A toy maker wants a micro racing quadcopter that beginners fly indoors by the picture from its own camera. They will hit walls, furniture and people, so turning blades must never be what touches first. The pilot leans the craft forward to go faster, and must be able to set the camera's view to suit, by hand. A white light shows the nose in a dim room.

The craft joins a range already on sale. It uses that range's handset (2.4 GHz), monitor (5.8 GHz, 40 channels) and cell: 3.7 V, 200 mAh, 45C, 24 × 16 × 7 mm, swelling with age to 16.5 × 7.5 mm, with a two-pole plug of 2.0 mm pitch. The cell is changed after every flight, without tools.

The maker moulds plastics and assembles by hand. Its presses take tools with two side slides at most, and its board line cannot carry small boards singly.

| Target or limit | Value |
|---|---|
| Yearly volume | 100,000 |
| Length and width, without flexible aerial | 95 mm at most |
| Height, without flexible aerial | 60 mm at most |
| Mass ready to fly | 32 g at most |
| Flight time on one cell | 0.07 h (about 4 min) |
| Mean power in flight | 10 W |
| Lift at full throttle | at least 1.5 times the weight |
| Camera view | level to at least 25° up, staying where it is set |
| Flat wall against any side | no contact with blades |
| Knocks | 1.5 m drop; wall at 3 m/s |
| Video transmitter output | 25 mW at most |
| Factory cost, without handset and monitor | 16 dollars at most |

The designer's answer:

**What the brief asks of the craft**

A flight lasts four minutes and usually ends in a knock. An allowance of 25.5 g would be 3.5 g short. The bought parts alone come to about 18 g: motors 10.4 g, cell 5.2 g, the rest small items. With mouldings, boards and leads my estimate is 29 g, so I size lift and knocks for 29 g. A 1.5 m drop then brings 0.029 × 9.81 × 1.5 = 0.43 J, and a wall at 3 m/s brings 0.13 J.

**1. Keeping blades off the wall: four ducts**

Each 31 mm propeller turns in a duct of 32.8 mm bore with a 36.7 mm lip. The tips stay 2.8 mm inside the lip, and the gap to the bore is 0.9 mm. The rotors stand on a 46 mm square, which gives 82.7 mm over the lips.

Larger rotors would hover on less power. At the 95 mm limit, though, 47.5 mm ducts would touch each other. The canopy would have no gap to reach down through, and the largest board between the duct walls would be about 22 mm square. I need 27 mm, so I keep 9.3 mm between the lips.

**2. Turning the rotors cheaply**

Brushless motors last longer, but each needs six power switches, 24 in all. A brushed motor needs one, so four do. The cost limit decides for brushed coreless motors, 7 mm across with a 16.5 mm can, driving the propellers directly.

- At 15,000 rpm/V a motor gives 0.64 mN m per ampere. I estimate a hover at 21,000 rpm and 0.44 mN m, which is 0.69 A. I estimate the motor's ratings at 0.5 mN m lasting and 1.2 mN m peak; its maker has to confirm them.
- Full throttle at 3.7 V gives about 28,000 rpm. Torque is 0.44 × (28/21)² = 0.78 mN m, allowed only for short bursts. Lift is 29 × (28/21)² = about 52 g.
- Two sintered bronze bushes in each motor carry the shaft.
- Two rotors turn each way, alike on each diagonal, so their reaction torques cancel.

The PA6 propellers press onto the 0.8 mm shafts. Three lands in each bore close from 0.81 to 0.72 mm and grip with about 28 N, against 0.13 N of lift per rotor.

**3. One frame for ducts, feet, motors and cell**

Separate ducts on a chassis would need four joints, and every knock would pass through them. I mould one frame in PP, which is light and bends before it cracks. General walls are 0.75 mm.

- Three struts carry each motor holder. The main one runs on under the duct to the cell's cradle.
- Each can presses between four crush ribs that leave 6.8 mm for its 7.0 mm.
- The holder continues down as a U-shaped foot, so there are no separate legs.

The mould opens along the rotor axes. Its only two slides form the canopy's pegs.

**4. A cell that goes in by hand and stays in**

The cell slides in from the tail onto two straps. Two sprung roof leaves leave 6.85 mm for its 7 mm and still take a swollen 7.5 mm cell. A 0.9 mm wall stops it at the front, where the hardest hits come from. A sprung catch drops behind it; I estimate 4 to 14 N to pull it out, depending on thickness.

**5. A board between four circles**

Set square to the craft, a board would meet the duct walls at under 22 mm a side. Turned 45°, its corners point into the gaps and 27 mm fits, with half as much area again. It rests on four silicone grommets, which keep motor vibration from the inertial sensor. Screw heads seat on spigots, so the grommets are always squeezed by 0.2 mm. The screw holes are blind, so no point faces the cell.

The board carries controller, inertial sensor, receiver, motor switches with current shunts, headlamp and a 3.3 V converter for the video.

**6. A camera that tilts and stays put**

The camera sits above the canopy with its axis 41.9 mm up. In side view, with the camera level, the ducts' front edges lie about 26° below the lens's line of sight.

A clamp screw would hold the angle, but it adds parts and a tool. Instead the ABS housing's two pins turn in the canopy's ears, and ridges on the ears click into teeth at 0, 10, 20 and 30°. With ears of about 4 N/mm spread 0.5 mm, a click takes 2 ears × 2 N × 3.0 (55° flank, friction 0.3) × 2.9 mm = 35 N mm. Pressing the channel button gives about 12 N mm; with the ears' 0.25 mm preload lost to creep, 17 N mm would still hold the view. Two ribs in the canopy end the travel.

The 5.8 GHz transmitter is a second board behind the sensor board, joined by a pin header. This keeps the antenna connection short.

**7. Closing the top without screws**

The PP canopy has a skirt on each side that hooks over a 1.7 mm peg on the frame. The camera's lead makes a loop underneath, so the canopy lifts 40 mm while the plug is worked. A clear PC lens under the nose catches the headlamp's light and latches into the cradle's front wall. The latches pass 0.4 mm above a cell swollen to the full 7.5 mm; level with its top, they could cut the pouch.

**8. Current and leads**

Full throttle at 3.7 V takes 4 × 1.22 A plus 0.3 A for video, 5.2 A in all. Spinning up at the 1.9 A limit per motor takes 7.9 A. The cell gives 0.2 × 45 = 9 A. Power leads are AWG 22 and leave through a notch in the rear bridge. Motor leads lie in a clip beside each main strut, clear of the blades.

A blocked motor draws all the current that its voltage can drive through the still winding; a turning one draws at most about 0.4 of that. If any motor draws more than two thirds of it for 0.3 s, the controller switches all four off until the throttle is closed. Spinning up passes that mark in under 0.1 s. At the 1.9 A limit and 1 ohm, 0.3 s brings 1.1 J, which warms the winding's 0.38 g of copper by about 7 K.

**Making**

- Frame, canopy: PP, injection moulded, two slides each.
- Camera housing: ABS, injection moulded, two slides.
- Propellers: PA6, one mould per hand; each runs white and black.
- Nose lens: clear PC, polished two-plate mould.
- Both boards: FR4, etched, placed and reflowed in panels that the line can carry.
- Bought: motors, camera module, antenna, cell, connectors, button, grommets, screws, spacer, sealant.

At 100,000 a year the moulds cost little per craft, and snaps save hand work.

**Assembly**

1. Press in the motors from above; snap in the nose lens from the front.
2. Solder sockets and leads to the flight board; slip the grommets into its forks.
3. Lay the board on its posts and drive four screws.
4. Clip in the motor leads and plug them in from below.
5. Join transmitter and camera module, snap and glue them into the housing, then fit the antenna.
6. Snap the housing into the canopy and pass its lead through.
7. Plug in the camera and press the canopy over the pegs.
8. Press on the propellers, white in front.
9. Slide in the cell and plug it in.

For service, propellers pull off and the canopy unhooks.

**Check against the brief**

- Volume: not shown; all plastic pieces are moulded, but moulding and assembly time for 100,000 a year has to be worked out.
- Length and width: met, 82.7 mm over the ducts against 95 mm; the power lead's bow adds less than 1 mm.
- Height: met, under 54 mm of the 60 mm at the antenna plug with the camera level.
- Mass: 29 g by estimate, still without the finger grilles and closer ribs asked for below. These may add 3 g at most; to be weighed.
- Flight time and power: missed by estimate. Motors 2.75 A, video 0.3 A and small loads make 3.1 A: 11.5 W and 3.9 min. To be measured. The blades must be set flatter, to turn faster on less torque: at most 0.37 mN m each in a hover with the grilles on, from (10 / 3.7 − 0.35) / 4 = 0.59 A.
- Lift: about 1.8 times the weight by estimate, but 52 / 32 = 1.6 times at the mass limit, before the grilles hinder the air; to be tested with them on.
- View: range met, 0 to 30° in four positions for the 25° asked; the force of a click is to be tested.
- Wall against blades: met at rest, 2.8 mm inside the lip; whether a hit presses a duct in by its 0.9 mm gap has to be worked out.
- Fingers and corners against blades: missed above and below the ducts.
- Drop and wall hit: missed tail first, where a thin cell can fly out; otherwise to be tested.
- Handset, monitor and cell: plug met, two poles at 2.0 mm; new cell met, 16 mm in a 16.5 mm bay. A swollen one has only about 0.1 mm of side play, so the bay's tolerance must be set for it. Radio links, on all 40 channels, to be tested.
- Transmitter output: to be set for 25 mW at most and measured.
- Nose light: the headlamp stands over its lens; whether it shows white in a dim room is to be tested.
- Cell change without tools: none needed, but the estimated pull of 4 to 14 N is to be tried by hand, again with the surer catch.
- Cost: not costed; parts and labour must be added up against 16 dollars. Brushed motors, four switches, snaps and few slides serve it.

Weak spots I must close:

- The power plug is rated 2 A and the motor plugs 1 A; the first runs above that all through a flight, the others at full throttle. The range's cells keep their plug, so a worn power pair must stay within its maker's temperature limit at 3.1 A for a whole flight, or the craft cannot be released; both kinds need a heat test. The motor plugs must give way to a kind rated above the 1.45 A that each motor draws at full throttle from a fresh cell; for the power pair its maker must be asked to allow 3.1 A, or the buyer a stronger plug.
- A tail-first hit can throw out a thin cell: 4 N on 5.2 g holds only if the craft takes about 6 mm to stop from 3 m/s, or 19 mm after a 1.5 m drop. The catch needs an upright face that reaches below the cell's rounded edge, and a tab, clear of the rear board post, for a finger to lift it. The face alone is not enough: it would meet the cell about 1.9 mm below the middle of its leaf and 4.1 mm behind it, so with friction under 1.9 / 4.1 = 0.46 the cell's push also lifts it. How to block that has to be worked out.
- A tight propeller can need 56 N to pull off, while about 30 N hold the motor. The can must be held meanwhile, until the lands or crush ribs are changed to let the propeller go first.
- Some shut-off faces in the frame and canopy moulds lean only 0.6° and will need upkeep; they must lean further or have their life worked out.
- The ducts are open above and below, so a finger or a thin corner can still reach the blades there. A clip-on grille above and closer ribs below must keep both out, at some cost in mass and lift. At the mass limit only 52 − 1.5 × 32 = 4 g of lift can be lost, so their bars have to be worked out together with the flatter blades.
- Cutting off a blocked motor depends on firmware still to be written to the limits above. It must act before the winding overheats, which comes well before the can could burn skin, tested with a rotor held and the motor hot from a flight.
- The video transmitter chip's pin assignment must be verified before release.

**Open ducts and a loose cell**

The model that follows has no grilles, closer ribs, surer catch, stronger motor plugs or flatter blades yet. All of these hold up its release, and so do the motor cut-off's firmware and test and the heat test of the plugs.

design.py (build123d, millimetres) builds the pieces and their assembly, and ends with product, the parts list, where each made piece names the folder of its shop programs. Its other words: bodies: what moves as one, the first standing still; joins: how the copies of a body hold; joints: a tree, each at 0 in the pose drawn; holds_by: the pair that keeps a setting, or hand, or load; flexible: thin and springy; stops: copies that meet at the end of a range; cables: drawn only; order: each copy with the way it comes from, and how far; show: about six seconds of the product at work; in_place: wound, tied or threaded where it sits; yearly: how many are made in a year; spec: the ratings, loads, sizes and flows of such a product; drives: what moves each axis; balances: it walks, flies, swims or balances; tolerances: datums, sizes and fits that matter, by piece. Part 1 of 2:

FILE: design.py
"""Ducted micro FPV quadcopter. The nose points to -x, the craft's left side to -y, and the feet stand on z = 0."""
import functools
import math

from build123d import *


DRAFT = 0.6
LEAN = math.tan(math.radians(DRAFT))
WALL, INNER_R = 0.75, 0.3

# Ducts and motor holders; a holder's own +x points to the middle of the craft
ROTOR = 23
DUCT_Z, LIP_Z, LIP_TOP = 17.9, 25.8, 26.2
DUCT_BORE_R, LIP_R, FLARE_Z = 16.4, 18.35, 24.3
LIP_PAD_D, LIP_PAD_R = 1.3, 17.55
STRUT_ANGLES = (108, -128)
STRUT_W, STRUT_TOP, STRUT_END_TOP = 0.8, 20.4, 19.7
STRUT_PAD_D, STRUT_PAD_R, STRUT_PAD_H = 1.6, 11.9, 0.4
BEAM_W, BEAM_Z, BEAM_END = 0.9, 15.6, 20.2
BUTTRESS_R, BUTTRESS_TOP = 15, 21.6
CLIP_FROM, CLIP_TO, CLIP_Z, CLIP_SLOT = 6.2, 10.8, 14.4, 1.1
SLEEVE_R, SLEEVE_TOP = 4.42, 20.6
SLEEVE_Z = 13.5
FOOT_W, FOOT_R, FOOT_EDGE, FOOT_INNER_R, FOOT_FLOOR = 3.7, 4.5, 0.9, 2.75, 1
MOTOR_Z = 3.6
FOOT_GRIP, CRUSH, BORE_DRAFT, CRUSH_RIB_R, CRUSH_RIBS = 0.08, 0.2, 1, 0.4, 4

# Cradle, bridges and board posts
BAY_Y, BAY_Z, CRADLE_Y = 8.35, 10.4, 9.1  # takes a 24 x 16 x 7 cell, up to 16.5 x 7.5 when it has swollen
STRAP_FROM, STRAP_TO, STRAP_Z = 2.3, 4.9, 9.7
CRADLE_ARCH_Z, CRADLE_TOP = 13.6, 19
LEAF_FROM, LEAF_TO, SHOE_W, SHOE_LAND, CELL_GRIP = 5.4, 10.4, 4, 1.2, 0.15
CATCH_DEPTH, CATCH_RAMP, CATCH_BITE, CATCH_LAND, CATCH_END = 1, 50, 0.6, 0.4, 14.6
END_STOP_T, LATCH_GAP = 0.9, 7
BRIDGE_Z, END_BRIDGE_X, SIDE_BRIDGE_Y = 20.2, 23.5, 21.3
NOTCH_W, NOTCH_FLOOR_W, NOTCH_Z = 9.4, 8.6, 22
PEG_D, PEG_Z = 1.7, 23.1
PEG_END, PEG_RAMP = 22.8, 40
POST_D, POST_Z, SPIGOT_D, PILOT_D, WEB_W, DECK_FROM = 3.8, 18.6, 2.4, 1, 4.4, 15

# Flight board, a square turned 45 degrees, on the 25.5 mm "whoop" hole pattern
BOARD_T, BOARD_Z, BOARD_SIDE, BOARD_TURN = 0.8, 23, 27, 45
BOARD_PATTERN, BOARD_HOLE_D, BOARD_EAR_R, BOARD_EAR_REACH, BOARD_SLOT_W = 25.5, 3.2, 2.8, 1.4, 2.4
POST_R = BOARD_PATTERN / math.sqrt(2)
GROMMET_D, GROMMET_LIP, GROMMET_SQUEEZE = 4.2, 0.6, 0.2
POST_TOP = BOARD_Z - GROMMET_LIP
SCREW_SEAT = BOARD_Z + BOARD_T + GROMMET_LIP - GROMMET_SQUEEZE
SCREW_D, SCREW_L, SCREW_PITCH, SCREW_HEAD_D = 1.2, 4, 0.5, 4  # forms its own thread in the post, which also locks it
MOTOR_SOCKETS = {"front left": (-11.2, -5.9, 90), "front right": (5.9, 11.2, 0), "rear right": (11.2, 5.9, 270), "rear left": (-5.9, -11.2, 180)}
CAMERA_SOCKET = (3.4, -4.9, 180)
POWER_PADS = ((10.9, -6.5), (6.5, -10.9))
AERIAL_PAD = (-11.6, 7.4)

# Molex PicoBlade, 1.25 mm pitch, and JST PH, 2.0 mm pitch
PICO_PITCH, PICO_W, PICO_D, PICO_H, PICO_PIN_OFFSET, PICO_HOLE_D = 1.25, 4.25, 3.2, 4.2, 0.45, 0.5
PICO_ROOM_W, PICO_ROOM_D, PICO_FLOOR, PICO_PLUG_TOP = 3.3, 2.3, 1.2, 5.1
PLUG_GRIP = 0.04
PH_PITCH, PH_W, PH_D, PH_SOCKET_L, PH_MOUTH, PH_PLUG_OUT = 2, 5.8, 4.5, 7.4, 4.6, 2.25

# Coreless motor, 7 x 16 mm; z = 0 at the can's lower rim
CAN_D, CAN_L, SHAFT_D, SHAFT_OUT = 7, 16.5, 0.8, 6.5
CAN_WALL, CAN_HEAD, TUBE_D, BUSH_D, BUSH_L, TUBE_Z = 0.3, 0.4, 2, 1.6, 1.4, 4.6
MAGNET_D, MAGNET_L, COIL_ID, COIL_OD, COIL_Z, COIL_L = 4.8, 9.6, 5.1, 6.1, 3.4, 11.6
COMMUTATOR_D, COMMUTATOR_Z, END_CAP_T, BRUSH_T, BRUSH_Z = 1.5, 1.3, 1, 0.1, 1.7

# Propeller; z = 0 under the hub. Blade rows: radius, then y and z of the leading and of the trailing edge
PROP_Z, PROP_R, HUB_R, HUB_H, DOME_Z = 21.7, 15.5, 3.4, 6.9, 4.6
PROP_BORE_D, HUB_BOSS_D = 0.86, 2.2
PROP_LANDS_D = (0.81, 0.72)  # three lands rise along the bore and grip the 0.8 mm shaft with about 28 N
PROP_BORE_TOL = 0.03  # either way, on the bore and across its lands, which one ground core pin forms
HUB_VENT_D = 0.55
BLADE_T, BLADE_EDGE, BLADE_CAMBER = 0.7, 0.45, 0.06
BLADE = [(1.6, 1.9, 4.2, -1.3, 0.9), (4.4, 3, 4.2, -1.7, 0.7), (7.2, 3.2, 3.7, -2, 0.5), (10, 2.9, 3.1, -2.1, 0.5), (12.8, 2.3, 2.6, -2, 0.6), (15.7, 1.6, 2.2, -1.6, 0.9)]
# name: x, y, the holder's turn, hand (1 anticlockwise from above), the first blade's angle
ROTORS = {"front left": (-ROTOR, -ROTOR, 45, -1, 35), "front right": (-ROTOR, ROTOR, 315, 1, 23), "rear right": (ROTOR, ROTOR, 225, -1, 68), "rear left": (ROTOR, -ROTOR, 135, 1, 2)}

# Canopy. Crown: x, z along its top. Flanks: x, then the half width at each of three heights
RIM_Z, NOSE_X, TAIL_X, SCALLOP_R, SCALLOP_DRAFT = 26.35, -24, 23.5, 17.3, 1.5
CROWN_FRONT = [(NOSE_X, 28), (-20, 30.7), (-15.4, 32.5)]
CROWN_MIDDLE = [(-15.4, 32.5), (0, 34.4), (14, 34.95)]
CROWN_REAR = [(14, 34.95), (20, 32.1), (TAIL_X, 27.7)]
FLANK_Z = (25.6, 30.5, 35.4)
FLANKS = [(-25, 10.4, 5.9, 0.9), (-16.5, 13.9, 9.2, 3.9), (-8, 16.2, 12.2, 7.4), (0, 16.9, 13.3, 8.8), (8, 16.4, 12.9, 8.6), (16.5, 14.1, 10.9, 6.7), (25, 10.8, 7.8, 3.9)]
# The crown is dished between two raised edges: x, y and z along the edge, for its front, middle and rear
DISH, DISH_SLOPE, EDGE_LAND = 0.5, 30, 0.3
CROWN_EDGES = [[(-24.6, 5.7, 27.5), (-22, 5.65, 29.5), (-19.9, 5.85, 30.75), (-17.6, 6.4, 31.8), (-14.1, 7.95, 32.7)],
               [(-14.1, 7.95, 32.7), (-7.2, 9.4, 33.7), (0, 9.8, 34.4), (7, 9.25, 34.8), (14, 7.85, 34.95)],
               [(14, 7.85, 34.95), (16.9, 6.6, 34), (19.5, 5.9, 32.5), (21.8, 5.65, 30.3), (23.9, 5.7, 27)]]
WING_FROM, WING_Y, WING_GAP, WING_BLEND = 14.6, 22.15, 0.15, 1.5
SKIRT_Z, SKIRT_PLAY, SKIRT_HOLE_D, SKIRT_HOLE_H = 20.8, 0.1, 1.9, 2.4
SKIRT_BEVEL, SKIRT_BEVEL_H = 0.4, 1.1
WELL_FROM, WELL_TO, WELL_Y, WELL_Z = -6.2, 7, 8.8, 32.2
WINDOW_FROM, WINDOW_TO, WINDOW_Y = -5.2, 1.6, 5.2
LEAD_HOLE_X, LEAD_HOLE = 4.4, 4.6
EAR_IN, EAR_OUT, EAR_R, EAR_BEVEL, EAR_FLARE, EAR_FLARE_Z = 9.3, 10.9, 3.65, 0.5, 0.5, 35.4
EAR_RAMP, EAR_RAMP_H = 0.5, 1.8
VENT_FROM, VENT_TO, VENT_COUNT, VENT_PITCH, VENT_W, VENT_DEPTH = 14.6, 18.9, 11, 0.92, 0.56, 0.22
STOP_Y, STOP_W = 3.6, 1

# Camera; its own z looks forward, y is up, and the origin lies on the tilt axis
PIVOT_Z, TILT, TILT_MAX = 41.9, 20, 30
PIN_D, PIN_ROOT_D, PIN_END = 2.5, 3, 11.2
EYE_D, FORK_PRELOAD = 2.7, 0.25
DETENT_STEP, DETENT_ANGLE, DETENT_FROM, DETENT_TO, DETENT_DEPTH, PAWL_H, PAWL_W = 10, 70, 2.5, 3.3, 0.25, 0.7, 0.8
CASE_W, CASE_H, CASE_FRONT, CASE_BACK, CASE_WALL, CASE_EDGE = 16.8, 14.9, 4.8, -4.7, 1, 0.6
CASE_WINDOW_D, CASE_TOP_END, CASE_STEP_Y, CASE_STEP = 12, -1.5, 3, 0.4
SEAM_W, SEAM_H = 0.25, 0.06
SENSOR_W, SENSOR_H, SENSOR_Z, SEAT_RIB = 14.4, 12.5, -1.9, 1.8
HOOK_FROM, HOOK_TO, HOOK_GRIP, HOOK_L, HOOK_PLAY, HOOK_WINDOW = 1.8, 2.9, 0.35, 1.6, 0.05, 1
HOLDER_W, HOLDER_BASE_TOP, HOLDER_D, HOLDER_TOP = 9.4, 1.4, 8.2, 3.8
LENS_THREAD_D, LENS_PITCH, LENS_Z = 7, 0.35, 0.8  # M7 x 0.35 lens mount
LENS_D, LENS_HEAD_Z, LENS_FRONT, GLASS_D = 10.3, 6.5, 9.4, 8.2

# Transmitter board, seen from behind: x to the craft's right, y up
VTX_Z, VTX_W, VTX_BOTTOM, VTX_TOP, TAB_FROM, TAB_TOP = -3.9, 14.4, -6.2, 7.7, 1.6, 9.9
UFL_AT, BUTTON_AT = (4.3, 7.5), (-4.2, 6.1)
HEADER_AT, HEADER_PITCH, HEADER_HOLE_D = (-5.9, -0.6), 1.27, 0.65
VTX_PADS = ((5.8, -2.1), (5.8, -4.8))
SPACER_AT, SPACER_D, SPACER_BORE = (4.6, 4.2), 4, 2.2  # backs the antenna socket
CAMERA_LEAD_D, POWER_LEAD_D = 0.6, 1.5  # over the insulation of AWG 30 and AWG 22 wire
RELIEF_WALL, RELIEF_H, RELIEF_L = 0.6, 1, 3
LOOP_X, LOOP_Y, LOOP_Z = -6.5, 6.5, 29.3  # the camera lead's service loop

# Antenna, in the craft's frame: the coaxial cable's bends, then the ends of sleeve and tip
COAX_D, SLEEVE_D, TIP_D, UFL_TOP = 1.13, 4.8, 3, 2.5
COAX_Z = 1.9
COAX_WAY = [(14.3, 2.7, 59.8), (17.8, 1.8, 65.9), (21, 0.9, 70.6)]
DIPOLE_FOOT, DIPOLE_NECK, DIPOLE_TIP = (25.3, 0.1, 74.8), (35.2, 0, 82.8), (45.6, -1.5, 93.4)

# Cell and its plug
CELL_L, CELL_W, CELL_H, CELL_EDGE = 24, 16, 7, 1.2
CELL_FRONT = -CELL_L / 2
PLUG_AT, PLUG_SLOPE, PLUG_TURN = (30.5, 0.9, 23.4), 32, 10

# The headlamp's ribbed lens under the nose; its own z runs from its face to the rear, and y is up
NOSE_LENS_X, NOSE_LENS_Z, NOSE_LENS_W, NOSE_LENS_H, NOSE_LENS_R, NOSE_LENS_EDGE, NOSE_LENS_WALL = -16.2, 10, 17.6, 7.8, 2.4, 1.3, 1
GRID_H, GRID_W, GRID_PITCH, GRID_COUNT, GRID_ROW_PITCH, GRID_ROWS = 0.25, 0.4, 1.4, 10, 2, 3
NOSE_LENS_L = CELL_FRONT - END_STOP_T - NOSE_LENS_X
LATCH_T, LATCH_H, LATCH_BARB, LATCH_NOSE, LATCH_PLAY = 1.15, 1.3, 0.35, 1.2, 0.05
LATCH_CATCH = NOSE_LENS_L + END_STOP_T + LATCH_PLAY
LATCH_Z = DUCT_Z + 0.4  # a cell swollen to 7.5 mm reaches up to DUCT_Z
BARB_SETBACK = 0.15  # from the arm's lower face, so that the mould's post under the barb can lean
HEADLAMP_AT = (-9.9, 9.9)  # under the flight board, over the lens

ON_CENTRE = (Align.CENTER, Align.CENTER, Align.MIN)


def rib(x0, x1, y0, y1, base, tip):
    """A block that has its full size at the height base and is drafted toward the height tip."""
    with BuildPart() as block:
        with BuildSketch(Plane.XY.offset(base)), Locations(((x0 + x1) / 2, (y0 + y1) / 2)):
            Rectangle(x1 - x0, y1 - y0)
        with BuildSketch(Plane.XY.offset(tip)), Locations(((x0 + x1) / 2, (y0 + y1) / 2)):
            Rectangle(x1 - x0 - 2 * LEAN * abs(tip - base), y1 - y0 - 2 * LEAN * abs(tip - base))
        loft()
    return block.part


def turned(points):
    """A solid of revolution about z through (radius, z) points."""
    with BuildPart() as solid:
        with BuildSketch(Plane.XZ):
            Polygon(*points, align=None)
        revolve(axis=Axis.Z)
    return solid.part


def tube(outer_d, inner_d, z0, z1):
    return turned([(inner_d / 2, z0), (outer_d / 2, z0), (outer_d / 2, z1), (inner_d / 2, z1)])


def plate(outline, y0, y1):
    """An (x, z) outline, extruded from y0 to y1."""
    with BuildPart() as solid:
        with BuildSketch(Plane.XZ.offset(-y0)):
            Polygon(*outline, align=None)
        extrude(amount=y1 - y0, dir=(0, 1, 0))
    return solid.part


def at_rotors(shape):
    return [Pos(x, y) * shape for x, y, *_ in ROTORS.values()]


# ---------------------------------------------------------------- Frame

def lip_shadow():
    """The room under a duct's lip, which only the lower mould half can reach."""
    return turned([(0, STRAP_Z - 1), (LIP_R + 0.05 + LEAN * (LIP_Z - STRAP_Z + 1), STRAP_Z - 1), (LIP_R + 0.05, LIP_Z), (0, LIP_Z)])


def duct_room():
    """A duct's inside, out to the middle of its wall."""
    return turned([(0, DUCT_Z), (DUCT_BORE_R + WALL / 2, DUCT_Z), (DUCT_BORE_R + WALL / 2, FLARE_Z), (LIP_R - 0.5, LIP_Z), (LIP_R - 0.5, LIP_Z + 1), (0, LIP_Z + 1)])


def motor_room():
    """The motor's seat: a drafted bore with tapered crush ribs, and the hollow for the leads under its ledge."""
    grip_r = (CAN_D - FOOT_GRIP) / 2
    low_r = grip_r + LEAN * (SLEEVE_Z - MOTOR_Z)
    top_r = low_r + math.tan(math.radians(BORE_DRAFT)) * (SLEEVE_TOP - SLEEVE_Z)
    with BuildPart() as room:
        with BuildSketch(Plane.YZ), Locations((0, MOTOR_Z)):
            Ellipse(FOOT_INNER_R, MOTOR_Z - FOOT_FLOOR)
        extrude(amount=FOOT_W / 2 + 0.15, both=True)
        add(turned([(0, MOTOR_Z), (grip_r, MOTOR_Z), (low_r, SLEEVE_Z), (top_r, SLEEVE_TOP), (top_r, SLEEVE_TOP + 1), (0, SLEEVE_TOP + 1)]))
        with PolarLocations((CAN_D - CRUSH) / 2 + CRUSH_RIB_R, CRUSH_RIBS, start_angle=45):
            add(turned([(0, MOTOR_Z - 1), (CRUSH_RIB_R, MOTOR_Z - 1), (CRUSH_RIB_R, DUCT_Z), (0.08, SLEEVE_TOP - 0.4), (0, SLEEVE_TOP - 0.4)]), mode=Mode.SUBTRACT)
    return room.part


def strut(width):
    """A strut from the holder to the duct's wall; its top falls outward."""
    end = DUCT_BORE_R + WALL / 2
    with BuildPart() as bar:
        add(rib(SLEEVE_R - 0.5, end, -width / 2, width / 2, DUCT_Z, SLEEVE_TOP))
        add(plate([(0, STRUT_TOP), (SLEEVE_R, STRUT_TOP), (end + 1, STRUT_END_TOP), (end + 1, LIP_Z), (0, LIP_Z)], -1, 1), mode=Mode.SUBTRACT)
    return bar.part


@functools.cache
def duct():
    """One duct with its struts, motor holder and foot."""
    outer_r, rise = DUCT_BORE_R + WALL, LEAN * (FLARE_Z - DUCT_Z)
    sleeve_r = lambda z: SLEEVE_R - LEAN * abs(z - DUCT_Z)
    clip_y = -BEAM_W / 2 - CLIP_SLOT
    with BuildPart() as foot:
        with BuildSketch(Plane.YZ), Locations((0, SLEEVE_TOP / 2)):
            SlotOverall(SLEEVE_TOP, 2 * FOOT_R, rotation=90)
        extrude(amount=FOOT_W, both=True)
        with BuildSketch(Plane.XZ) as side:
            Polygon((-FOOT_W / 2 - LEAN * SLEEVE_Z, SLEEVE_Z), (-FOOT_W / 2, -0.05), (FOOT_W / 2, -0.05), (FOOT_W / 2 + LEAN * SLEEVE_Z, SLEEVE_Z), align=None)
            fillet(side.vertices().sort_by(Axis.Y)[:2], FOOT_EDGE)
        extrude(amount=FOOT_R + 1, both=True, mode=Mode.INTERSECT)
        add(turned([(0, -1), (sleeve_r(-1), -1), (sleeve_r(SLEEVE_Z), SLEEVE_Z), (0, SLEEVE_Z)]), mode=Mode.INTERSECT)
    with BuildPart() as pillar:
        add(rib(DUCT_BORE_R, LIP_R + 1, -BEAM_W / 2 - 0.1, BEAM_W / 2 + 0.1, LIP_Z, DUCT_Z))
        add(lip_shadow(), mode=Mode.INTERSECT)
        add(duct_room(), mode=Mode.SUBTRACT)
    with BuildPart() as unit:
        with BuildSketch(Plane.XZ):
            with BuildLine():
                Polyline((DUCT_BORE_R + rise, FLARE_Z), (DUCT_BORE_R, DUCT_Z), (outer_r, DUCT_Z), (outer_r + rise, FLARE_Z))
                RadiusArc((outer_r + rise, FLARE_Z), (LIP_R - 0.3, LIP_Z - 0.4), 1.3)
                RadiusArc((LIP_R - 0.3, LIP_Z - 0.4), (LIP_R, LIP_Z), -0.45)
                RadiusArc((LIP_R, LIP_Z), (LIP_R - 0.5, LIP_TOP), -0.45)
                RadiusArc((LIP_R - 0.5, LIP_TOP), (DUCT_BORE_R + rise, FLARE_Z), -2.05)
            make_face()
        revolve(axis=Axis.Z)
        add(turned([(0, SLEEVE_Z), (sleeve_r(SLEEVE_Z), SLEEVE_Z), (SLEEVE_R, DUCT_Z), (sleeve_r(SLEEVE_TOP), SLEEVE_TOP), (0, SLEEVE_TOP)]))
        add(foot.part)
        gusset = plate([(SLEEVE_R - 0.5, DUCT_Z + 0.3), (SLEEVE_R + 1.4, DUCT_Z + 0.3), (SLEEVE_R - 0.5, BEAM_Z - 0.6)], -WALL / 2, WALL / 2)
        for angle in STRUT_ANGLES:
            add([Rot(Z=angle) * strut(STRUT_W), Rot(Z=angle) * gusset])
            add(Rot(Z=angle) * Pos(STRUT_PAD_R, 0, DUCT_Z) * turned([(0, -STRUT_PAD_H), (STRUT_PAD_D / 2 - 0.1, -STRUT_PAD_H), (STRUT_PAD_D / 2, 0), (STRUT_W / 2 - 0.05, WALL), (0, WALL)]))
        # The main strut runs on under the duct to the cradle; the motor's leads lie in a clip at its side
        add([strut(BEAM_W), pillar.part])
        add(rib(BUTTRESS_R, DUCT_BORE_R + WALL / 2, -BEAM_W / 2 - 0.1, BEAM_W / 2 + 0.1, DUCT_Z, BUTTRESS_TOP))
        add(rib(SLEEVE_R - 0.5, BEAM_END, -BEAM_W / 2, BEAM_W / 2, DUCT_Z, BEAM_Z))
        add(rib(CLIP_FROM, CLIP_TO, clip_y - WALL, 0, DUCT_Z, DUCT_Z + WALL))
        add(rib(CLIP_FROM, CLIP_TO, clip_y - WALL, clip_y, DUCT_Z, CLIP_Z))
        for angle in (20, *STRUT_ANGLES):
            add(Rot(Z=angle) * Pos(LIP_PAD_R, 0) * turned([(0, LIP_Z - 0.2), (LIP_PAD_D / 2, LIP_Z - 0.2), (LIP_PAD_D / 2 - 0.05, LIP_TOP + 0.1), (0, LIP_TOP + 0.1)]))
        add(motor_room(), mode=Mode.SUBTRACT)
    return unit.part


def bridge(reach, web_from, web_w):
    """Half of the wall between two ducts at x = reach, with the web for the post that carries the flight board."""
    lean = LEAN * (LIP_Z - BRIDGE_Z)
    with BuildPart() as pillar:
        add(rib(reach - WALL - 0.25, reach - 0.3, 3, 8, LIP_Z, BRIDGE_Z))
        add(Pos(ROTOR, ROTOR) * lip_shadow(), mode=Mode.INTERSECT)
    with BuildPart() as half:
        add(plate([(reach - lean, BRIDGE_Z), (reach, LIP_Z), (reach - WALL, LIP_Z), (reach - WALL - lean, BRIDGE_Z)], 0, 8))
        add(pillar.part)
        add(Pos(ROTOR, ROTOR) * duct_room(), mode=Mode.SUBTRACT)
        add(plate([(web_from, BRIDGE_Z), (reach - WALL / 2, BRIDGE_Z), (reach - WALL / 2, BRIDGE_Z + WALL), (web_from, BRIDGE_Z + WALL)], 0, web_w / 2))
    return half.part


def notch():
    """The opening in an end bridge: the status lamps shine through it, and at the rear the power lead leaves by it."""
    with BuildPart() as gap:
        with BuildSketch(Plane.YZ.offset(END_BRIDGE_X - 1.5)):
            Polygon((-NOTCH_FLOOR_W / 2, NOTCH_Z), (NOTCH_FLOOR_W / 2, NOTCH_Z), (NOTCH_W / 2, LIP_Z + 1), (-NOTCH_W / 2, LIP_Z + 1), align=None)
        extrude(amount=1.6)
    return gap.part


def bay():
    """The room for the cell between the cradle's roof leaves, which the upper mould half forms."""
    with BuildPart() as room:
        with BuildSketch(Plane.YZ):
            Polygon((-BAY_Y + LEAN * (DUCT_Z - BAY_Z), BAY_Z), (BAY_Y - LEAN * (DUCT_Z - BAY_Z), BAY_Z), (BAY_Y, DUCT_Z), (-BAY_Y, DUCT_Z), align=None)
        extrude(amount=LEAF_FROM, both=True)
    return room.part


def shoe():
    """Half of the shoe under a roof leaf, with a ramp at each end; it is drawn as moulded, and the cell lifts it by CELL_GRIP."""
    middle, sole = (LEAF_FROM + LEAF_TO) / 2, BAY_Z + CELL_H - CELL_GRIP
    return plate([(LEAF_FROM, DUCT_Z), (middle - SHOE_LAND / 2, sole), (middle + SHOE_LAND / 2, sole), (LEAF_TO, DUCT_Z)], 0, SHOE_W / 2)


def cell_catch():
    """A tongue from the rear leaf, with a hump behind the cell, whose front ramp pushes the cell down and against the end stop.
    It gives 3 N a millimetre: a cell of 6.8 to 7.5 mm comes out with 4 to 14 N."""
    top, run = BAY_Z + CELL_H, 1 / math.tan(math.radians(CATCH_RAMP))
    ramp = lambda z: CELL_FRONT + CELL_L - CATCH_BITE + (top - z) * run
    sole = top - CATCH_DEPTH
    outline = [(LEAF_TO - 0.5, DUCT_Z), (ramp(DUCT_Z), DUCT_Z), (ramp(sole), sole), (ramp(sole) + CATCH_LAND, sole), (CATCH_END, DUCT_Z), (CATCH_END, DUCT_Z + WALL), (LEAF_TO - 0.5, DUCT_Z + WALL)]
    return plate(outline, -SHOE_W / 2, SHOE_W / 2)


def cradle():
    """A quarter of the cell's cradle: side wall, strap, and the roof leaf that presses the cell down on the straps."""
    end = ROTOR - 9
    side = [(0, CRADLE_ARCH_Z), (STRAP_FROM - 0.05, CRADLE_ARCH_Z), (STRAP_FROM, STRAP_Z), (STRAP_TO - 0.05, STRAP_Z), (STRAP_TO, 14), (7, 15.3), (10, BEAM_Z - 0.1), (12.4, DUCT_Z), (0, DUCT_Z)]
    with BuildPart() as pillar:
        add(rib(9, end + 1, BAY_Y - 0.1, CRADLE_Y + 0.1, LIP_Z, DUCT_Z))
        add(Pos(ROTOR, ROTOR) * lip_shadow(), mode=Mode.INTERSECT)
    with BuildPart() as quarter:
        add(plate(side, 0, CRADLE_Y + 1))
        add(rib(-end - 1, end + 1, -CRADLE_Y, CRADLE_Y, DUCT_Z, STRAP_Z - 1), mode=Mode.INTERSECT)
        add(bay(), mode=Mode.SUBTRACT)
        add(plate([(LEAF_FROM, BAY_Z), (end + 1, BAY_Z), (end + 1, DUCT_Z), (LEAF_FROM, DUCT_Z)], -1, BAY_Y), mode=Mode.SUBTRACT)
        add(split(rib(-end, end, BAY_Y, CRADLE_Y, DUCT_Z, CRADLE_TOP), Plane.YZ, mode=Mode.PRIVATE))
        add(plate([(LEAF_FROM, DUCT_Z), (LEAF_TO, DUCT_Z), (LEAF_TO, DUCT_Z + WALL), (LEAF_FROM, DUCT_Z + WALL)], 0, BAY_Y + 0.1))
        add(shoe())
        add(pillar.part)
        add(Pos(ROTOR, ROTOR) * duct_room(), mode=Mode.SUBTRACT)
    return quarter.part


def end_stop():
    """The wall across the cradle's front, which takes the cell's weight in a crash, and the side walls that carry it.
    The lens latches in the gap in its top."""
    front = CELL_FRONT - END_STOP_T
    with BuildPart() as pillar:
        add(rib(front, CELL_FRONT, BAY_Y - 1.2, BAY_Y + 0.1, LIP_Z, DUCT_Z))
        add(Pos(-ROTOR, ROTOR) * lip_shadow(), mode=Mode.INTERSECT)
    with BuildPart() as stop:
        add(rib(front, CELL_FRONT, -CRADLE_Y, CRADLE_Y, DUCT_Z, CRADLE_ARCH_Z))
        add(rib(front, -STRAP_TO + 0.5, BAY_Y, CRADLE_Y, DUCT_Z, CRADLE_ARCH_Z))
        add(plate([(front, DUCT_Z), (CELL_FRONT, DUCT_Z), (CELL_FRONT, LATCH_Z), (front, LATCH_Z)], 0, BAY_Y + 0.1))
        add(plate([(front, DUCT_Z), (CELL_FRONT, DUCT_Z), (CELL_FRONT, LATCH_Z + LATCH_H), (front, LATCH_Z + LATCH_H)], LATCH_GAP / 2, BAY_Y + 0.1))
        add(pillar.part)
        mirror(about=Plane.XZ)
    return stop.part


def post_places():
    return [(POST_R * math.cos(a), POST_R * math.sin(a)) for a in (0, math.pi / 2, math.pi, 3 * math.pi / 2)]


def post():
    """The grommet sits on the post's shoulder, and the screw's head seats on the spigot that runs through it."""
    foot, spigot = SPIGOT_D / 2 + 0.1, SPIGOT_D / 2
    return turned([(0, POST_Z), (foot - 0.03, POST_Z), (foot, BRIDGE_Z), (POST_D / 2 + 0.03, BRIDGE_Z), (POST_D / 2, POST_TOP), (spigot, POST_TOP),
                   (spigot - 0.02, SCREW_SEAT - 0.3), (spigot - 0.15, SCREW_SEAT), (0, SCREW_SEAT)])


def pilot_hole():
    """Blind, so that no screw's point faces the cell."""
    floor = POST_Z + WALL
    return turned([(0, floor), (PILOT_D / 2 - 0.04, floor), (PILOT_D / 2 + 0.01, SCREW_SEAT - 0.25), (SCREW_D / 2 + 0.03, SCREW_SEAT), (0, SCREW_SEAT)])


def peg():
    """A canopy peg on the side bridge at +y: the skirt slides down the ramp on its top, and its tapered end lets the hole go."""
    root, r = SIDE_BRIDGE_Y - WALL / 2, PEG_D / 2
    with BuildPart() as stud:
        add(Pos(0, 0, PEG_Z) * Rot(X=-90) * turned([(0, root), (r, root), (r - 0.02, WING_Y), (r - 0.3, PEG_END), (0, PEG_END)]))
        split(bisect_by=Plane((0, SIDE_BRIDGE_Y + 2 * SKIRT_PLAY, PEG_Z + r), z_dir=Vector(0, 0, 1).rotate(Axis.X, -PEG_RAMP)), keep=Keep.BOTTOM)
    return stud.part


@functools.cache
def make_frame():
    with BuildPart() as frame:
        add(Pos(ROTOR, ROTOR) * Rot(Z=ROTORS["rear right"][2]) * duct())
        add(cradle())
        add(bridge(END_BRIDGE_X, DECK_FROM, NOTCH_FLOOR_W) - notch())
        add(bridge(SIDE_BRIDGE_Y, POST_R, WEB_W).mirror(Plane((0, 0, 0), z_dir=(1, -1, 0))))
        mirror(about=Plane.XZ)
        mirror(about=Plane.YZ)
        add([end_stop(), cell_catch()])
        add([Pos(*place) * post() for place in post_places()])
        with PolarLocations(0, 2):
            add([peg(), rib(-WEB_W / 3, WEB_W / 3, POST_R, SIDE_BRIDGE_Y - WALL / 2, BRIDGE_Z, POST_TOP - 0.3)])
        add([Pos(*place) * pilot_hole() for place in post_places()], mode=Mode.SUBTRACT)
    return frame.part


# ---------------------------------------------------------------- Propellers

def camber_line(row, lift, past=0.0):
    """Three points across a blade at one radius; lift is 1 on its upper face, -1 on its lower one and 0 between them."""
    x, lead_y, lead_z, trail_y, trail_z = row
    lead, trail = Vector(x, lead_y, lead_z), Vector(x, trail_y, trail_z)
    chord = lead - trail
    steep = chord.length / chord.Y
    middle = (lead + trail) / 2 + Vector(0, 0, (BLADE_CAMBER * chord.length + lift * BLADE_T / 2) * steep)
    edge, more = Vector(0, 0, lift * BLADE_EDGE / 2 * steep), chord.normalized() * past
    return trail + edge - more, middle, lead + edge + more


def blade():
    sections = []
    for row in BLADE:
        upper, lower = camber_line(row, 1), camber_line(row, -1)
        sections.append(Face(Wire([Edge.make_three_point_arc(*upper), Edge.make_line(upper[2], lower[2]), Edge.make_three_point_arc(*lower[::-1]), Edge.make_line(lower[0], upper[0])])))
    with BuildPart() as one:
        loft(sections)
        add(tube(2 * PROP_R, 2 * HUB_R - 0.8, -1, HUB_H), mode=Mode.INTERSECT)
    return one.part


def hub_hollow():
    """The ring that is cored out of the hub from below, and the bore with its lead-in and the shoulder that the shaft's end seats on."""
    inner_r, seat_z = HUB_R - 0.7, MOTOR_Z + CAN_L + SHAFT_OUT - PROP_Z
    with BuildPart() as bore:
        for z, lands_d in zip((0, seat_z), PROP_LANDS_D):
            with BuildSketch(Plane.XY.offset(z)):
                RegularPolygon(lands_d / 2, 3, major_radius=False)
        loft()
        Cylinder(PROP_BORE_D / 2, seat_z, align=ON_CENTRE, mode=Mode.INTERSECT)
    with BuildPart() as ring:
        with BuildSketch(Plane.XZ):
            with BuildLine():
                Polyline((HUB_BOSS_D / 2 + 0.06, HUB_H - 1), (HUB_BOSS_D / 2, 0), (inner_r, 0), (inner_r - 0.05, DOME_Z - 0.2))
                RadiusArc((inner_r - 0.05, DOME_Z - 0.2), (HUB_BOSS_D / 2 + 0.06, HUB_H - 1), -2)
            make_face()
        revolve(axis=Axis.Z)
        add(bore.part)
        add(turned([(0, 0), (PROP_BORE_D / 2 + 0.2, 0), (HUB_VENT_D / 2, 0.6), (HUB_VENT_D / 2, HUB_H + 0.5), (0, HUB_H + 0.5)]))
    return ring.part


@functools.cache
def make_propeller_ccw():
    with BuildPart() as propeller:
        with BuildSketch(Plane.XZ):
            with BuildLine():
                Polyline((HUB_R - LEAN * DOME_Z, DOME_Z), (HUB_R, 0), (0, 0), (0, HUB_H))
                Spline((0, HUB_H), (HUB_R * 0.68, HUB_H - 0.65), (HUB_R - LEAN * DOME_Z, DOME_Z), tangents=((1, 0), (0.12, -1)))
            make_face()
        revolve(axis=Axis.Z)
        with PolarLocations(0, 4):
            add(blade())
        add(hub_hollow(), mode=Mode.SUBTRACT)
    return propeller.part


@functools.cache
def make_propeller_cw():
    with BuildPart() as propeller:
        add(make_propeller_ccw())
        mirror(about=Plane.XZ, mode=Mode.REPLACE)
    return propeller.part


# ---------------------------------------------------------------- Canopy

def under_crown(inset, ends=0):
    """All that lies under the canopy's arched top, at the depth inset, and short of its nose and tail by ends."""
    def moved(points):
        arc = Edge.make_three_point_arc(*points)
        along = [min(max(x, NOSE_X + ends), TAIL_X - ends) for x, _ in points]
        return [Vector(x, arc.arc_center.Y + math.sqrt((arc.radius - inset) ** 2 - (x - arc.arc_center.X) ** 2)) for x in along]
    front, middle, rear = moved(CROWN_FRONT), moved(CROWN_MIDDLE), moved(CROWN_REAR)
    front[2], rear[0] = middle[0], middle[2]
    with BuildPart() as solid:
        with BuildSketch(Plane.XZ):
            with BuildLine():
                for arc in (front, middle, rear):
                    ThreePointArc(*arc)
                Polyline(rear[2], (rear[2].X, FLANK_Z[0] - 1), (front[0].X, FLANK_Z[0] - 1), front[0])
            make_face()
        extrude(amount=WING_Y, both=True)
    return solid.part


@functools.cache
def canopy_body(inset):
    """The canopy's solid shape, or with an inset the room inside it."""
    sections = []
    for x, *halves in FLANKS:
        right = [Vector(x, max(y - 1.35 * inset, 0.2), z) for y, z in zip(halves, FLANK_Z)]
        left = [Vector(x, -p.Y, p.Z) for p in right[::-1]]
        sections.append(Face(Wire([Edge.make_three_point_arc(*right), Edge.make_line(right[2], left[0]), Edge.make_three_point_arc(*left), Edge.make_line(left[2], right[0])])))
    radius = lambda z: SCALLOP_R + inset + math.tan(math.radians(SCALLOP_DRAFT)) * (z - RIM_Z)
    with BuildPart() as body:
        loft(sections)
        add(under_crown(inset + DISH if inset else 0, inset), mode=Mode.INTERSECT)
        add(at_rotors(turned([(0, 24), (radius(24), 24), (radius(37), 37), (0, 37)])), mode=Mode.SUBTRACT)
        if not inset:
            split(bisect_by=Plane.XY.offset(RIM_Z))
    return body.part


def dish():
    """What is sunk into the crown between its raised edges."""
    run = 1 / math.tan(math.radians(DISH_SLOPE))
    section = lambda x, y, z: Face(Wire.make_polygon([(x, side * (y - EDGE_LAND + rise * run), z + rise) for side, rise in ((1, -1.5), (1, 1), (-1, 1), (-1, -1.5))]))
    with BuildPart() as hollow:
        for edge in CROWN_EDGES:
            loft([section(*point) for point in edge])
        add(under_crown(DISH), mode=Mode.SUBTRACT)
    return hollow.part


def eye_grooves():
    """An ear's eye is moulded without a slide: one groove comes down its outer face, the other up its inner face."""
    middle = (EAR_IN + EAR_OUT) / 2
    grooves = []
    for way, length, y0, y1 in ((1, EAR_R + 1, middle, EAR_OUT + 0.1), (-1, PIVOT_Z - WELL_Z + 2, EAR_IN - 1, middle)):
        far, z = EYE_D / 2 + LEAN * length, PIVOT_Z + way * length
        with BuildPart() as groove:
            with BuildSketch(Plane.XZ.offset(-y0)):
                with BuildLine():
                    Polyline((EYE_D / 2, PIVOT_Z), (far, z), (-far, z), (-EYE_D / 2, PIVOT_Z))
                    ThreePointArc((-EYE_D / 2, PIVOT_Z), (0, PIVOT_Z - way * EYE_D / 2), (EYE_D / 2, PIVOT_Z))
                make_face()
            extrude(amount=y1 - y0, dir=(0, 1, 0))
        grooves.append(groove.part)
    return grooves


def pawl_blade():
    """The core's blade that comes up an ear's inner face and forms the underside of its pawls."""
    lean = LEAN * (PIVOT_Z - WELL_Z + 2)
    return rib(-DETENT_TO - 0.05 - lean, DETENT_TO + 0.05 + lean, EAR_IN - 1.2, EAR_IN + 0.05 + lean, WELL_Z - 2, PIVOT_Z)


def pawls():
    """Two ridges on an ear's inner face, ahead of the eye and behind it, which click into the camera housing's teeth."""
    tip, half = EAR_IN - PAWL_H, PAWL_W / 2
    flank = tip + half / math.tan(math.radians(DETENT_ANGLE / 2))
    with BuildPart() as ridges:
        with BuildSketch(Plane.YZ.offset(DETENT_FROM), Plane.YZ.offset(-DETENT_TO)), Locations((0, PIVOT_Z)):
            Polygon((tip, 0), (flank, -half), (EAR_IN + 0.3, -half), (EAR_IN + 0.3, half), (flank, half), align=None)
        extrude(amount=DETENT_TO - DETENT_FROM)
    return ridges.part


def ear():
    root_z, lean, top = WELL_Z - 0.5, LEAN * (PIVOT_Z - WELL_Z), PIVOT_Z + EAR_R
    with BuildPart() as lug:
        with BuildSketch(Plane.XZ.offset(-EAR_IN + 0.2)):
            with BuildLine():
                Polyline((EAR_R, PIVOT_Z), (EAR_R + lean, root_z), (-EAR_R - lean, root_z), (-EAR_R, PIVOT_Z))
                ThreePointArc((-EAR_R, PIVOT_Z), (0, top), (EAR_R, PIVOT_Z))
            make_face()
        extrude(amount=EAR_OUT - EAR_IN + 0.4, dir=(0, 1, 0))
        add(rib(-EAR_R - 1, EAR_R + 1, EAR_IN - lean, EAR_OUT, root_z, top + 1), mode=Mode.INTERSECT)
        outer = lug.faces().sort_by(Axis.Y)[-1]
        chamfer(outer.edges().sort_by(Axis.Z)[1:], EAR_BEVEL)
        # The root flares into the crown
        flare = [(EAR_R, EAR_FLARE_Z), (EAR_R + EAR_FLARE / 2, EAR_FLARE_Z - 0.8), (EAR_R + EAR_FLARE, EAR_FLARE_Z - 1.2), (EAR_R + 1.5 * EAR_FLARE, root_z)]
        add(plate([*flare, *((-x, z) for x, z in flare[::-1])], EAR_IN + 0.05, EAR_OUT - EAR_BEVEL))
        # A ramp in the top of the inner face leads the pin in
        with BuildSketch(Plane.YZ):
            Polygon((EAR_IN, top - EAR_RAMP_H), (EAR_IN + EAR_RAMP, top), (EAR_IN, top), align=None)
        extrude(amount=PIN_ROOT_D / 2, both=True, mode=Mode.SUBTRACT)
    return lug.part


def well():
    return rib(WELL_FROM, WELL_TO, -WELL_Y, WELL_Y, FLANK_Z[2], WELL_Z)


def tilt_stop():
    """A rib under the camera housing, from wall to wall of the well, whose two faces meet it at no tilt and at full tilt."""
    below, angle = CASE_H / 2 + 0.04, math.radians(TILT_MAX)
    knee_x, level = -below * math.tan(angle / 2), PIVOT_Z - below
    front, rear, low = WELL_FROM - 0.2, WELL_TO + 0.2, WELL_Z + 0.7
    return [(front, WELL_Z - 0.2), (front, WELL_Z + 0.9), (-4, level + 0.05), (knee_x, level), (knee_x + (level - low) / math.tan(angle), low), (rear, low), (rear, WELL_Z - 0.2)]


def floor_openings():
    """The lead's hole and the two windows in the well's floor."""
    with BuildPart() as holes:
        with BuildSketch(Plane.XY.offset(WELL_Z - WALL - 0.3)):
            with Locations((LEAD_HOLE_X, 0)):
                RectangleRounded(LEAD_HOLE, LEAD_HOLE, 1.2)
            with GridLocations(0, WINDOW_Y + WELL_Y - 0.2, 1, 2), Locations(((WINDOW_FROM + WINDOW_TO) / 2, 0)):
                Rectangle(WINDOW_TO - WINDOW_FROM, WELL_Y - 0.2 - WINDOW_Y)
        extrude(amount=WALL + 0.3)
    return holes.part


def vent_grooves():
    """The sunk panel on the tail, with its ribs."""
    with BuildPart() as grooves:
        with BuildSketch(Plane.XY.offset(WELL_Z - 2)), Locations(((VENT_FROM + VENT_TO) / 2, 0)):
            Rectangle(VENT_TO - VENT_FROM, (VENT_COUNT - 1) * VENT_PITCH + VENT_W)
            with GridLocations(0, VENT_PITCH, 1, VENT_COUNT - 1):
                Rectangle(VENT_TO - VENT_FROM - 2 * VENT_W, VENT_PITCH - VENT_W, mode=Mode.SUBTRACT)
        extrude(amount=6)
        add(under_crown(DISH + VENT_DEPTH), mode=Mode.SUBTRACT)
    return grooves.part


def skirt_hole():
    """It is longer than the peg is thick, so that the skirt can cock as it is pulled off."""
    with BuildPart() as hole:
        with BuildSketch(Plane.XZ.offset(-WING_Y)), Locations((0, PEG_Z + (SKIRT_HOLE_H - SKIRT_HOLE_D) / 2)):
            SlotOverall(SKIRT_HOLE_H, SKIRT_HOLE_D, rotation=90)
        extrude(amount=WING_Y - SIDE_BRIDGE_Y - SKIRT_PLAY)
    return hole.part


def wing():
    """The flat wing between two ducts, and the skirt that hooks over the frame's peg; a bevel inside its edge leads it on."""
    inner = SIDE_BRIDGE_Y + SKIRT_PLAY
    half = ROTOR - LIP_R - WING_GAP
    with BuildPart() as flap:
        with BuildSketch(Plane.XY.offset(LIP_Z)):
            with Locations((0, (WING_FROM + WING_Y) / 2)):
                Rectangle(16, WING_Y - WING_FROM)
            with GridLocations(2 * ROTOR, 0, 2, 1), Locations((0, ROTOR)):
                Circle(LIP_R + WING_GAP, mode=Mode.SUBTRACT)
        extrude(amount=WALL + 0.05)
        with BuildSketch(Plane.XY.offset(LIP_Z)), Locations((0, (inner + WING_Y) / 2)):
            Rectangle(2 * half, WING_Y - inner)
        with BuildSketch(Plane.XY.offset(SKIRT_Z)), Locations((0, (inner + 0.05 + WING_Y) / 2)):
            Rectangle(2 * half - 0.2, WING_Y - inner - 0.05)
        loft()
        with BuildSketch(Plane.YZ):
            Polygon((inner, SKIRT_Z), (inner + SKIRT_BEVEL, SKIRT_Z), (inner, SKIRT_Z + SKIRT_BEVEL_H), align=None)
        extrude(amount=half, both=True, mode=Mode.SUBTRACT)
        add(skirt_hole(), mode=Mode.SUBTRACT)
    return flap.part


def wing_blend():
    """The cove in which a wing runs up into the flank."""
    top, sections = LIP_Z + WALL + 0.05, []
    for x, *halves in FLANKS[2:5]:
        slope = (halves[0] - halves[1]) / (FLANK_Z[1] - FLANK_Z[0])
        foot = halves[0] - slope * (top - FLANK_Z[0])
        high, low, buried = Vector(x, foot - slope * WING_BLEND, top + WING_BLEND), Vector(x, foot + WING_BLEND + 0.4, top - 0.1), Vector(x, foot - 0.6, top - 0.1)
        cove = Edge.make_three_point_arc(high, Vector(x, foot + 0.45, top + 0.35), low)
        sections.append(Face(Wire([cove, Edge.make_line(low, buried), Edge.make_line(buried, high)])))
    with BuildPart() as blend:
        loft(sections)
        add(at_rotors(tube(2 * (LIP_R + WING_GAP), 0, LIP_Z, WELL_Z)), mode=Mode.SUBTRACT)
    return blend.part


@functools.cache
def canopy_room():
    """What the core forms inside the canopy: the room, less the camera's well, the ears' roots and the pad behind the ribbed panel."""
    with BuildPart() as pad:
        add(rib(VENT_FROM - 0.4, VENT_TO + 0.4, -4.85, 4.85, FLANK_Z[2], WELL_Z - 3))
        add(under_crown(DISH + WALL + VENT_DEPTH, WALL), mode=Mode.SUBTRACT)
    with BuildPart() as room:
        add(canopy_body(WALL))
        add(rib(WELL_FROM - WALL, WELL_TO + WALL, -WELL_Y - WALL, WELL_Y + WALL, FLANK_Z[2], WELL_Z - WALL), mode=Mode.SUBTRACT)
        add(rib(-EAR_R - WALL, EAR_R + WALL, -EAR_OUT, EAR_OUT, FLANK_Z[2], WELL_Z - WALL), mode=Mode.SUBTRACT)
        add(pad.part, mode=Mode.SUBTRACT)
    return room.part

@functools.cache
def make_canopy():
    both = lambda shape: [shape, Rot(Z=180) * shape]
    with BuildPart() as canopy:
        add(canopy_body(0))
        add(dish(), mode=Mode.SUBTRACT)
        add(both(wing()))
        add(both(wing_blend()))
        add(well(), mode=Mode.SUBTRACT)
        add(both(ear()))
        add([plate(tilt_stop(), y - STOP_W / 2, y + STOP_W / 2) for y in (-STOP_Y, STOP_Y)])
        add(canopy_room(), mode=Mode.SUBTRACT)
        add(floor_openings(), mode=Mode.SUBTRACT)
        for groove in (*eye_grooves(), pawl_blade()):
            add(both(groove), mode=Mode.SUBTRACT)
        add(both(pawls()))
        add(vent_grooves(), mode=Mode.SUBTRACT)
    return canopy.part


# ---------------------------------------------------------------- Camera

def case_pin():
    """The tilt pin on the housing's +x side; a bevel under its end rides down the ear's ramp and spreads the fork."""
    root, shoulder, r = CASE_W / 2 - 0.4, EAR_IN - 0.15, PIN_D / 2
    with BuildPart() as pin:
        add(Rot(Y=90) * turned([(0, root), (PIN_ROOT_D / 2, root), (PIN_ROOT_D / 2, shoulder), (r, shoulder), (r, PIN_END - 0.25), (r - 0.25, PIN_END), (0, PIN_END)]))
        split(bisect_by=Plane(Rot(X=TILT) * Plane((EAR_IN + EAR_RAMP - 0.1, -r, 0), z_dir=(1, -1, 0)).location), keep=Keep.BOTTOM)
    return pin.part


def detent_teeth():
    """A sector of face teeth beside the pin, with a notch for each step of tilt. It holds the ear spread by FORK_PRELOAD.
    The ears give 4 N a millimetre, so a click takes about 35 N mm, three times what a press on the channel button gives."""
    root, half = EAR_IN - PAWL_H + FORK_PRELOAD, math.tan(math.radians(DETENT_ANGLE / 2))
    with BuildPart() as notch:
        with BuildSketch(Plane.XY.offset(DETENT_FROM - 0.3)):
            Polygon((root, 0), (root + 1, -half), (root + 1, half), align=None)
        extrude(amount=DETENT_TO - DETENT_FROM + 0.6)
    with BuildPart() as sector:
        with BuildSketch(Plane.XZ.rotated((-DETENT_STEP, 0, 0))):
            Polygon((CASE_W / 2 - 0.4, DETENT_FROM), (root + DETENT_DEPTH, DETENT_FROM), (root + DETENT_DEPTH, DETENT_TO), (CASE_W / 2 - 0.4, DETENT_TO), align=None)
        revolve(axis=Axis.X, revolution_arc=TILT_MAX + 2 * DETENT_STEP)
        for tilt in range(0, TILT_MAX + 1, DETENT_STEP):
            add(Rot(X=tilt) * notch.part, mode=Mode.SUBTRACT)
    return sector.part


def at_hooks(outline):
    """An (x, z) outline at each of the four hooks that hold the sensor board."""
    return [Rot(Z=turn) * plate(outline, y0, y0 + HOOK_TO - HOOK_FROM) for turn in (0, 180) for y0 in (HOOK_FROM, -HOOK_TO)]


def hook_windows():
    """The slides' pins, which form the hooks' catching faces; the ears hide their holes."""
    tip, catch = SENSOR_W / 2 - HOOK_GRIP, SENSOR_Z - HOOK_PLAY
    return at_hooks([(tip, catch), (CASE_W / 2 + 0.1, catch), (CASE_W / 2 + 0.1, catch + HOOK_WINDOW), (tip, catch + HOOK_WINDOW)])


def case_room():
    """The housing's inside, with four corner ribs on which the sensor board seats, and four hooks behind it that take a knock on the lens."""
    x, y, tip, catch = CASE_W / 2 - CASE_WALL, CASE_H / 2 - CASE_WALL, SENSOR_W / 2 - HOOK_GRIP, SENSOR_Z - HOOK_PLAY
    with BuildPart() as room:
        add(rib(-x, x, -y, y, CASE_BACK, CASE_FRONT - CASE_WALL))
        fillet(room.edges().sort_by(Axis.Z)[4:], INNER_R)
        for sx in (-1, 1):
            for sy in (-1, 1):
                add(Pos(sx * (x - SEAT_RIB / 2 + 0.25), sy * (y - 1.6)) * rib(-SEAT_RIB / 2 - 0.25, SEAT_RIB / 2 + 0.25, -0.6, 0.6, CASE_FRONT, SENSOR_Z + BOARD_T), mode=Mode.SUBTRACT)
        add(at_hooks([(x, catch - HOOK_L), (x, CASE_FRONT), (tip - 0.07, CASE_FRONT), (tip, catch + HOOK_WINDOW), (tip, catch - 0.2)]), mode=Mode.SUBTRACT)
    return room.part


def case_reliefs():
    """The top wall stops short for the transmitter's tab and button, and the rest of the rim is set back under its upper corners."""
    x = CASE_W / 2 - CASE_WALL
    return [rib(-x, x, CASE_H / 2 - CASE_WALL - 0.5, CASE_H / 2 + 0.5, CASE_BACK, CASE_TOP_END),
            plate([(-CASE_W, CASE_BACK), (CASE_W, CASE_BACK), (CASE_W, CASE_BACK + CASE_STEP), (-CASE_W, CASE_BACK + CASE_STEP)], -CASE_H, CASE_STEP_Y)]


@functools.cache
def make_camera_housing():
    swell = LEAN * -CASE_BACK
    with BuildPart() as housing:
        add(rib(-CASE_W / 2 - swell, CASE_W / 2 + swell, -CASE_H / 2 - swell, CASE_H / 2 + swell, CASE_BACK, CASE_FRONT))
        fillet(housing.edges().sort_by(Axis.Z)[4:], CASE_EDGE)
        with BuildSketch(Plane.YZ) as seam:
            Polygon((0, CASE_BACK), (CASE_H / 2 + swell + SEAM_H, CASE_BACK), (CASE_H / 2 - swell + SEAM_H, CASE_FRONT + SEAM_H), (0, CASE_FRONT + SEAM_H), align=None)
            fillet(seam.vertices().sort_by(Axis((0, 0, 0), (1, 1, 0)))[-1], CASE_EDGE + SEAM_H)
        extrude(amount=SEAM_W / 2, both=True)
        trunnion = [case_pin(), detent_teeth(), Rot(X=180) * detent_teeth()]
        add([*trunnion, *(shape.mirror(Plane.YZ) for shape in trunnion)])
        add(case_room(), mode=Mode.SUBTRACT)
        add(hook_windows(), mode=Mode.SUBTRACT)
        add(case_reliefs(), mode=Mode.SUBTRACT)
        with BuildSketch(Plane.XY.offset(CASE_FRONT - CASE_WALL)):
            Circle(CASE_WINDOW_D / 2)
        extrude(amount=CASE_WALL + SEAM_H, mode=Mode.SUBTRACT)
    return housing.part


def header_holes(side=1):
    return [(side * HEADER_AT[0], HEADER_AT[1] + k * HEADER_PITCH) for k in (1, 0, -1)]


def make_sensor_board():
    with BuildPart() as board:
        with BuildSketch(Plane.XY.offset(SENSOR_Z)):
            RectangleRounded(SENSOR_W, SENSOR_H, 0.5)
            with Locations(*header_holes(-1)):
                Circle(HEADER_HOLE_D / 2, mode=Mode.SUBTRACT)
        extrude(amount=BOARD_T)
    return board.part


def make_image_sensor():
    with BuildPart() as chip:
        with Locations((0, 0, SENSOR_Z + BOARD_T)):
            Box(5.4, 5, 0.8, align=ON_CENTRE)
    return chip.part


def make_lens_holder():
    base_z = SENSOR_Z + BOARD_T
    with BuildPart() as holder:
        with BuildSketch(Plane.XY.offset(base_z)):
            RectangleRounded(HOLDER_W, HOLDER_W, 0.6)
        extrude(amount=HOLDER_BASE_TOP - base_z)
        add(tube(HOLDER_D, 0, base_z, HOLDER_TOP))
        with Locations((0, 0, base_z)):
            Box(HOLDER_W - 1.4, HOLDER_W - 1.4, 1.6, align=ON_CENTRE, mode=Mode.SUBTRACT)
        add(tube(LENS_THREAD_D, 0, base_z, HOLDER_TOP), mode=Mode.SUBTRACT)
    return holder.part


def make_lens_barrel():
    r, seat_z = LENS_THREAD_D / 2, LENS_FRONT - 0.7
    thread = [point for k in range(6) for z in [HOLDER_TOP + 0.2 + k * LENS_PITCH] for point in ((r, z), (r - 0.18, z + LENS_PITCH / 2))]
    with BuildPart() as barrel:
        with BuildSketch(Plane.XZ):
            Polygon((1.5, LENS_Z), (r, LENS_Z), *thread, (r, LENS_HEAD_Z - 0.6), (LENS_D / 2 - 1, LENS_HEAD_Z - 0.5), (LENS_D / 2 - 1, LENS_HEAD_Z), (LENS_D / 2, LENS_HEAD_Z),
                    (LENS_D / 2, LENS_FRONT - 0.2), (LENS_D / 2 - 0.2, LENS_FRONT), (GLASS_D / 2 + 0.2, LENS_FRONT), (GLASS_D / 2, LENS_FRONT - 0.2), (GLASS_D / 2, seat_z),
                    (2.8, seat_z), (2.6, seat_z - 0.6), (1.7, seat_z - 0.8), (1.5, seat_z - 1.6), align=None)
        revolve(axis=Axis.Z)
    return barrel.part


def make_lens_glass():
    seat_z = LENS_FRONT - 0.7
    with BuildPart() as glass:
        with BuildSketch(Plane.XZ):
            with BuildLine():
                Polyline((0, LENS_FRONT + 0.4), (0, seat_z), (GLASS_D / 2 - 0.02, seat_z), (GLASS_D / 2 - 0.02, LENS_FRONT - 0.3))
                TangentArc((0, LENS_FRONT + 0.4), (GLASS_D / 2 - 0.02, LENS_FRONT - 0.3), tangent=(1, 0))
            make_face()
        revolve(axis=Axis.Z)
    return glass.part


def make_lens_group():
    """The inner lenses, as one body."""
    with BuildPart() as lenses:
        add(tube(3, 0, LENS_Z + 0.3, LENS_FRONT - 2.4))
    return lenses.part


def transmitter_outline():
    x = VTX_W / 2
    return [(-x, VTX_BOTTOM), (x, VTX_BOTTOM), (x, TAB_TOP), (TAB_FROM, TAB_TOP), (TAB_FROM, VTX_TOP), (-x, VTX_TOP)]


def make_transmitter_board():
    with BuildPart() as board:
        with BuildSketch() as outline:
            Polygon(*transmitter_outline(), align=None)
            fillet(outline.vertices(), 0.5)
            with Locations(*header_holes()):
                Circle(HEADER_HOLE_D / 2, mode=Mode.SUBTRACT)
        extrude(amount=BOARD_T)
    return board.part


def make_pin_header():
    gap = SENSOR_Z - VTX_Z
    with BuildPart() as header:
        with Locations((0, 0, -gap)):
            Box(1.8, 3 * HEADER_PITCH, gap, align=ON_CENTRE)
        with Locations((0, 0, -gap - BOARD_T - 0.2)), GridLocations(0, HEADER_PITCH, 1, 3):
            Box(0.4, 0.4, gap + 2 * BOARD_T + 0.6, align=ON_CENTRE)
    return header.part


def make_board_spacer():
    with BuildPart() as spacer:
        add(tube(SPACER_D, SPACER_BORE, VTX_Z - SENSOR_Z, 0))
    return spacer.part


def make_camera_relief():
    """A bead of silicone round a camera lead where it leaves its solder joint."""
    with BuildPart() as bead:
        Cylinder(CAMERA_LEAD_D / 2 + RELIEF_WALL, RELIEF_H, align=ON_CENTRE)
        fillet(bead.edges().sort_by(Axis.Z)[-1], RELIEF_WALL - 0.1)
        Cylinder(CAMERA_LEAD_D / 2, RELIEF_H, align=ON_CENTRE, mode=Mode.SUBTRACT)
    return bead.part


def make_power_relief():
    """A bead of silicone over a power lead's solder joint; the lead lies on the board and leaves along +x."""
    r = POWER_LEAD_D / 2
    with BuildPart() as bead:
        with Locations((RELIEF_L / 2 - r, 0)):
            Box(RELIEF_L, POWER_LEAD_D + 2 * RELIEF_WALL, POWER_LEAD_D + RELIEF_WALL, align=ON_CENTRE)
        fillet(bead.edges().sort_by(Axis.Z)[4:], RELIEF_WALL)
        with BuildSketch(Plane.YZ):
            SlotCenterToCenter(POWER_LEAD_D, POWER_LEAD_D, rotation=90)
        extrude(amount=RELIEF_L, mode=Mode.SUBTRACT)
    return bead.part


def make_button_case():
    """Panasonic EVQP7A."""
    with BuildPart() as case:
        Box(3.5, 2.9, 1.35, align=ON_CENTRE)
        with GridLocations(0, 1.45, 1, 2):
            Box(4.7, 0.6, 0.15, align=ON_CENTRE)
        with Locations((0, 0.95, 0.2)):
            Box(1.7, 1, 1, align=ON_CENTRE, mode=Mode.SUBTRACT)
    return case.part


def make_button_key():
    with BuildPart() as key:
        with Locations((0, 1.275, 0.2)):
            Box(1.7, 1.65, 1, align=ON_CENTRE)
    return key.part


def make_antenna_socket():
    """Hirose U.FL receptacle."""
    with BuildPart() as socket:
        Box(2.6, 2.6, 0.35, align=ON_CENTRE)
        Box(3, 1.8, 0.15, align=ON_CENTRE)
        add(tube(2, 1.5, 0.35, 1.25))
        add(tube(0.5, 0, 0.35, 1.2))
    return socket.part
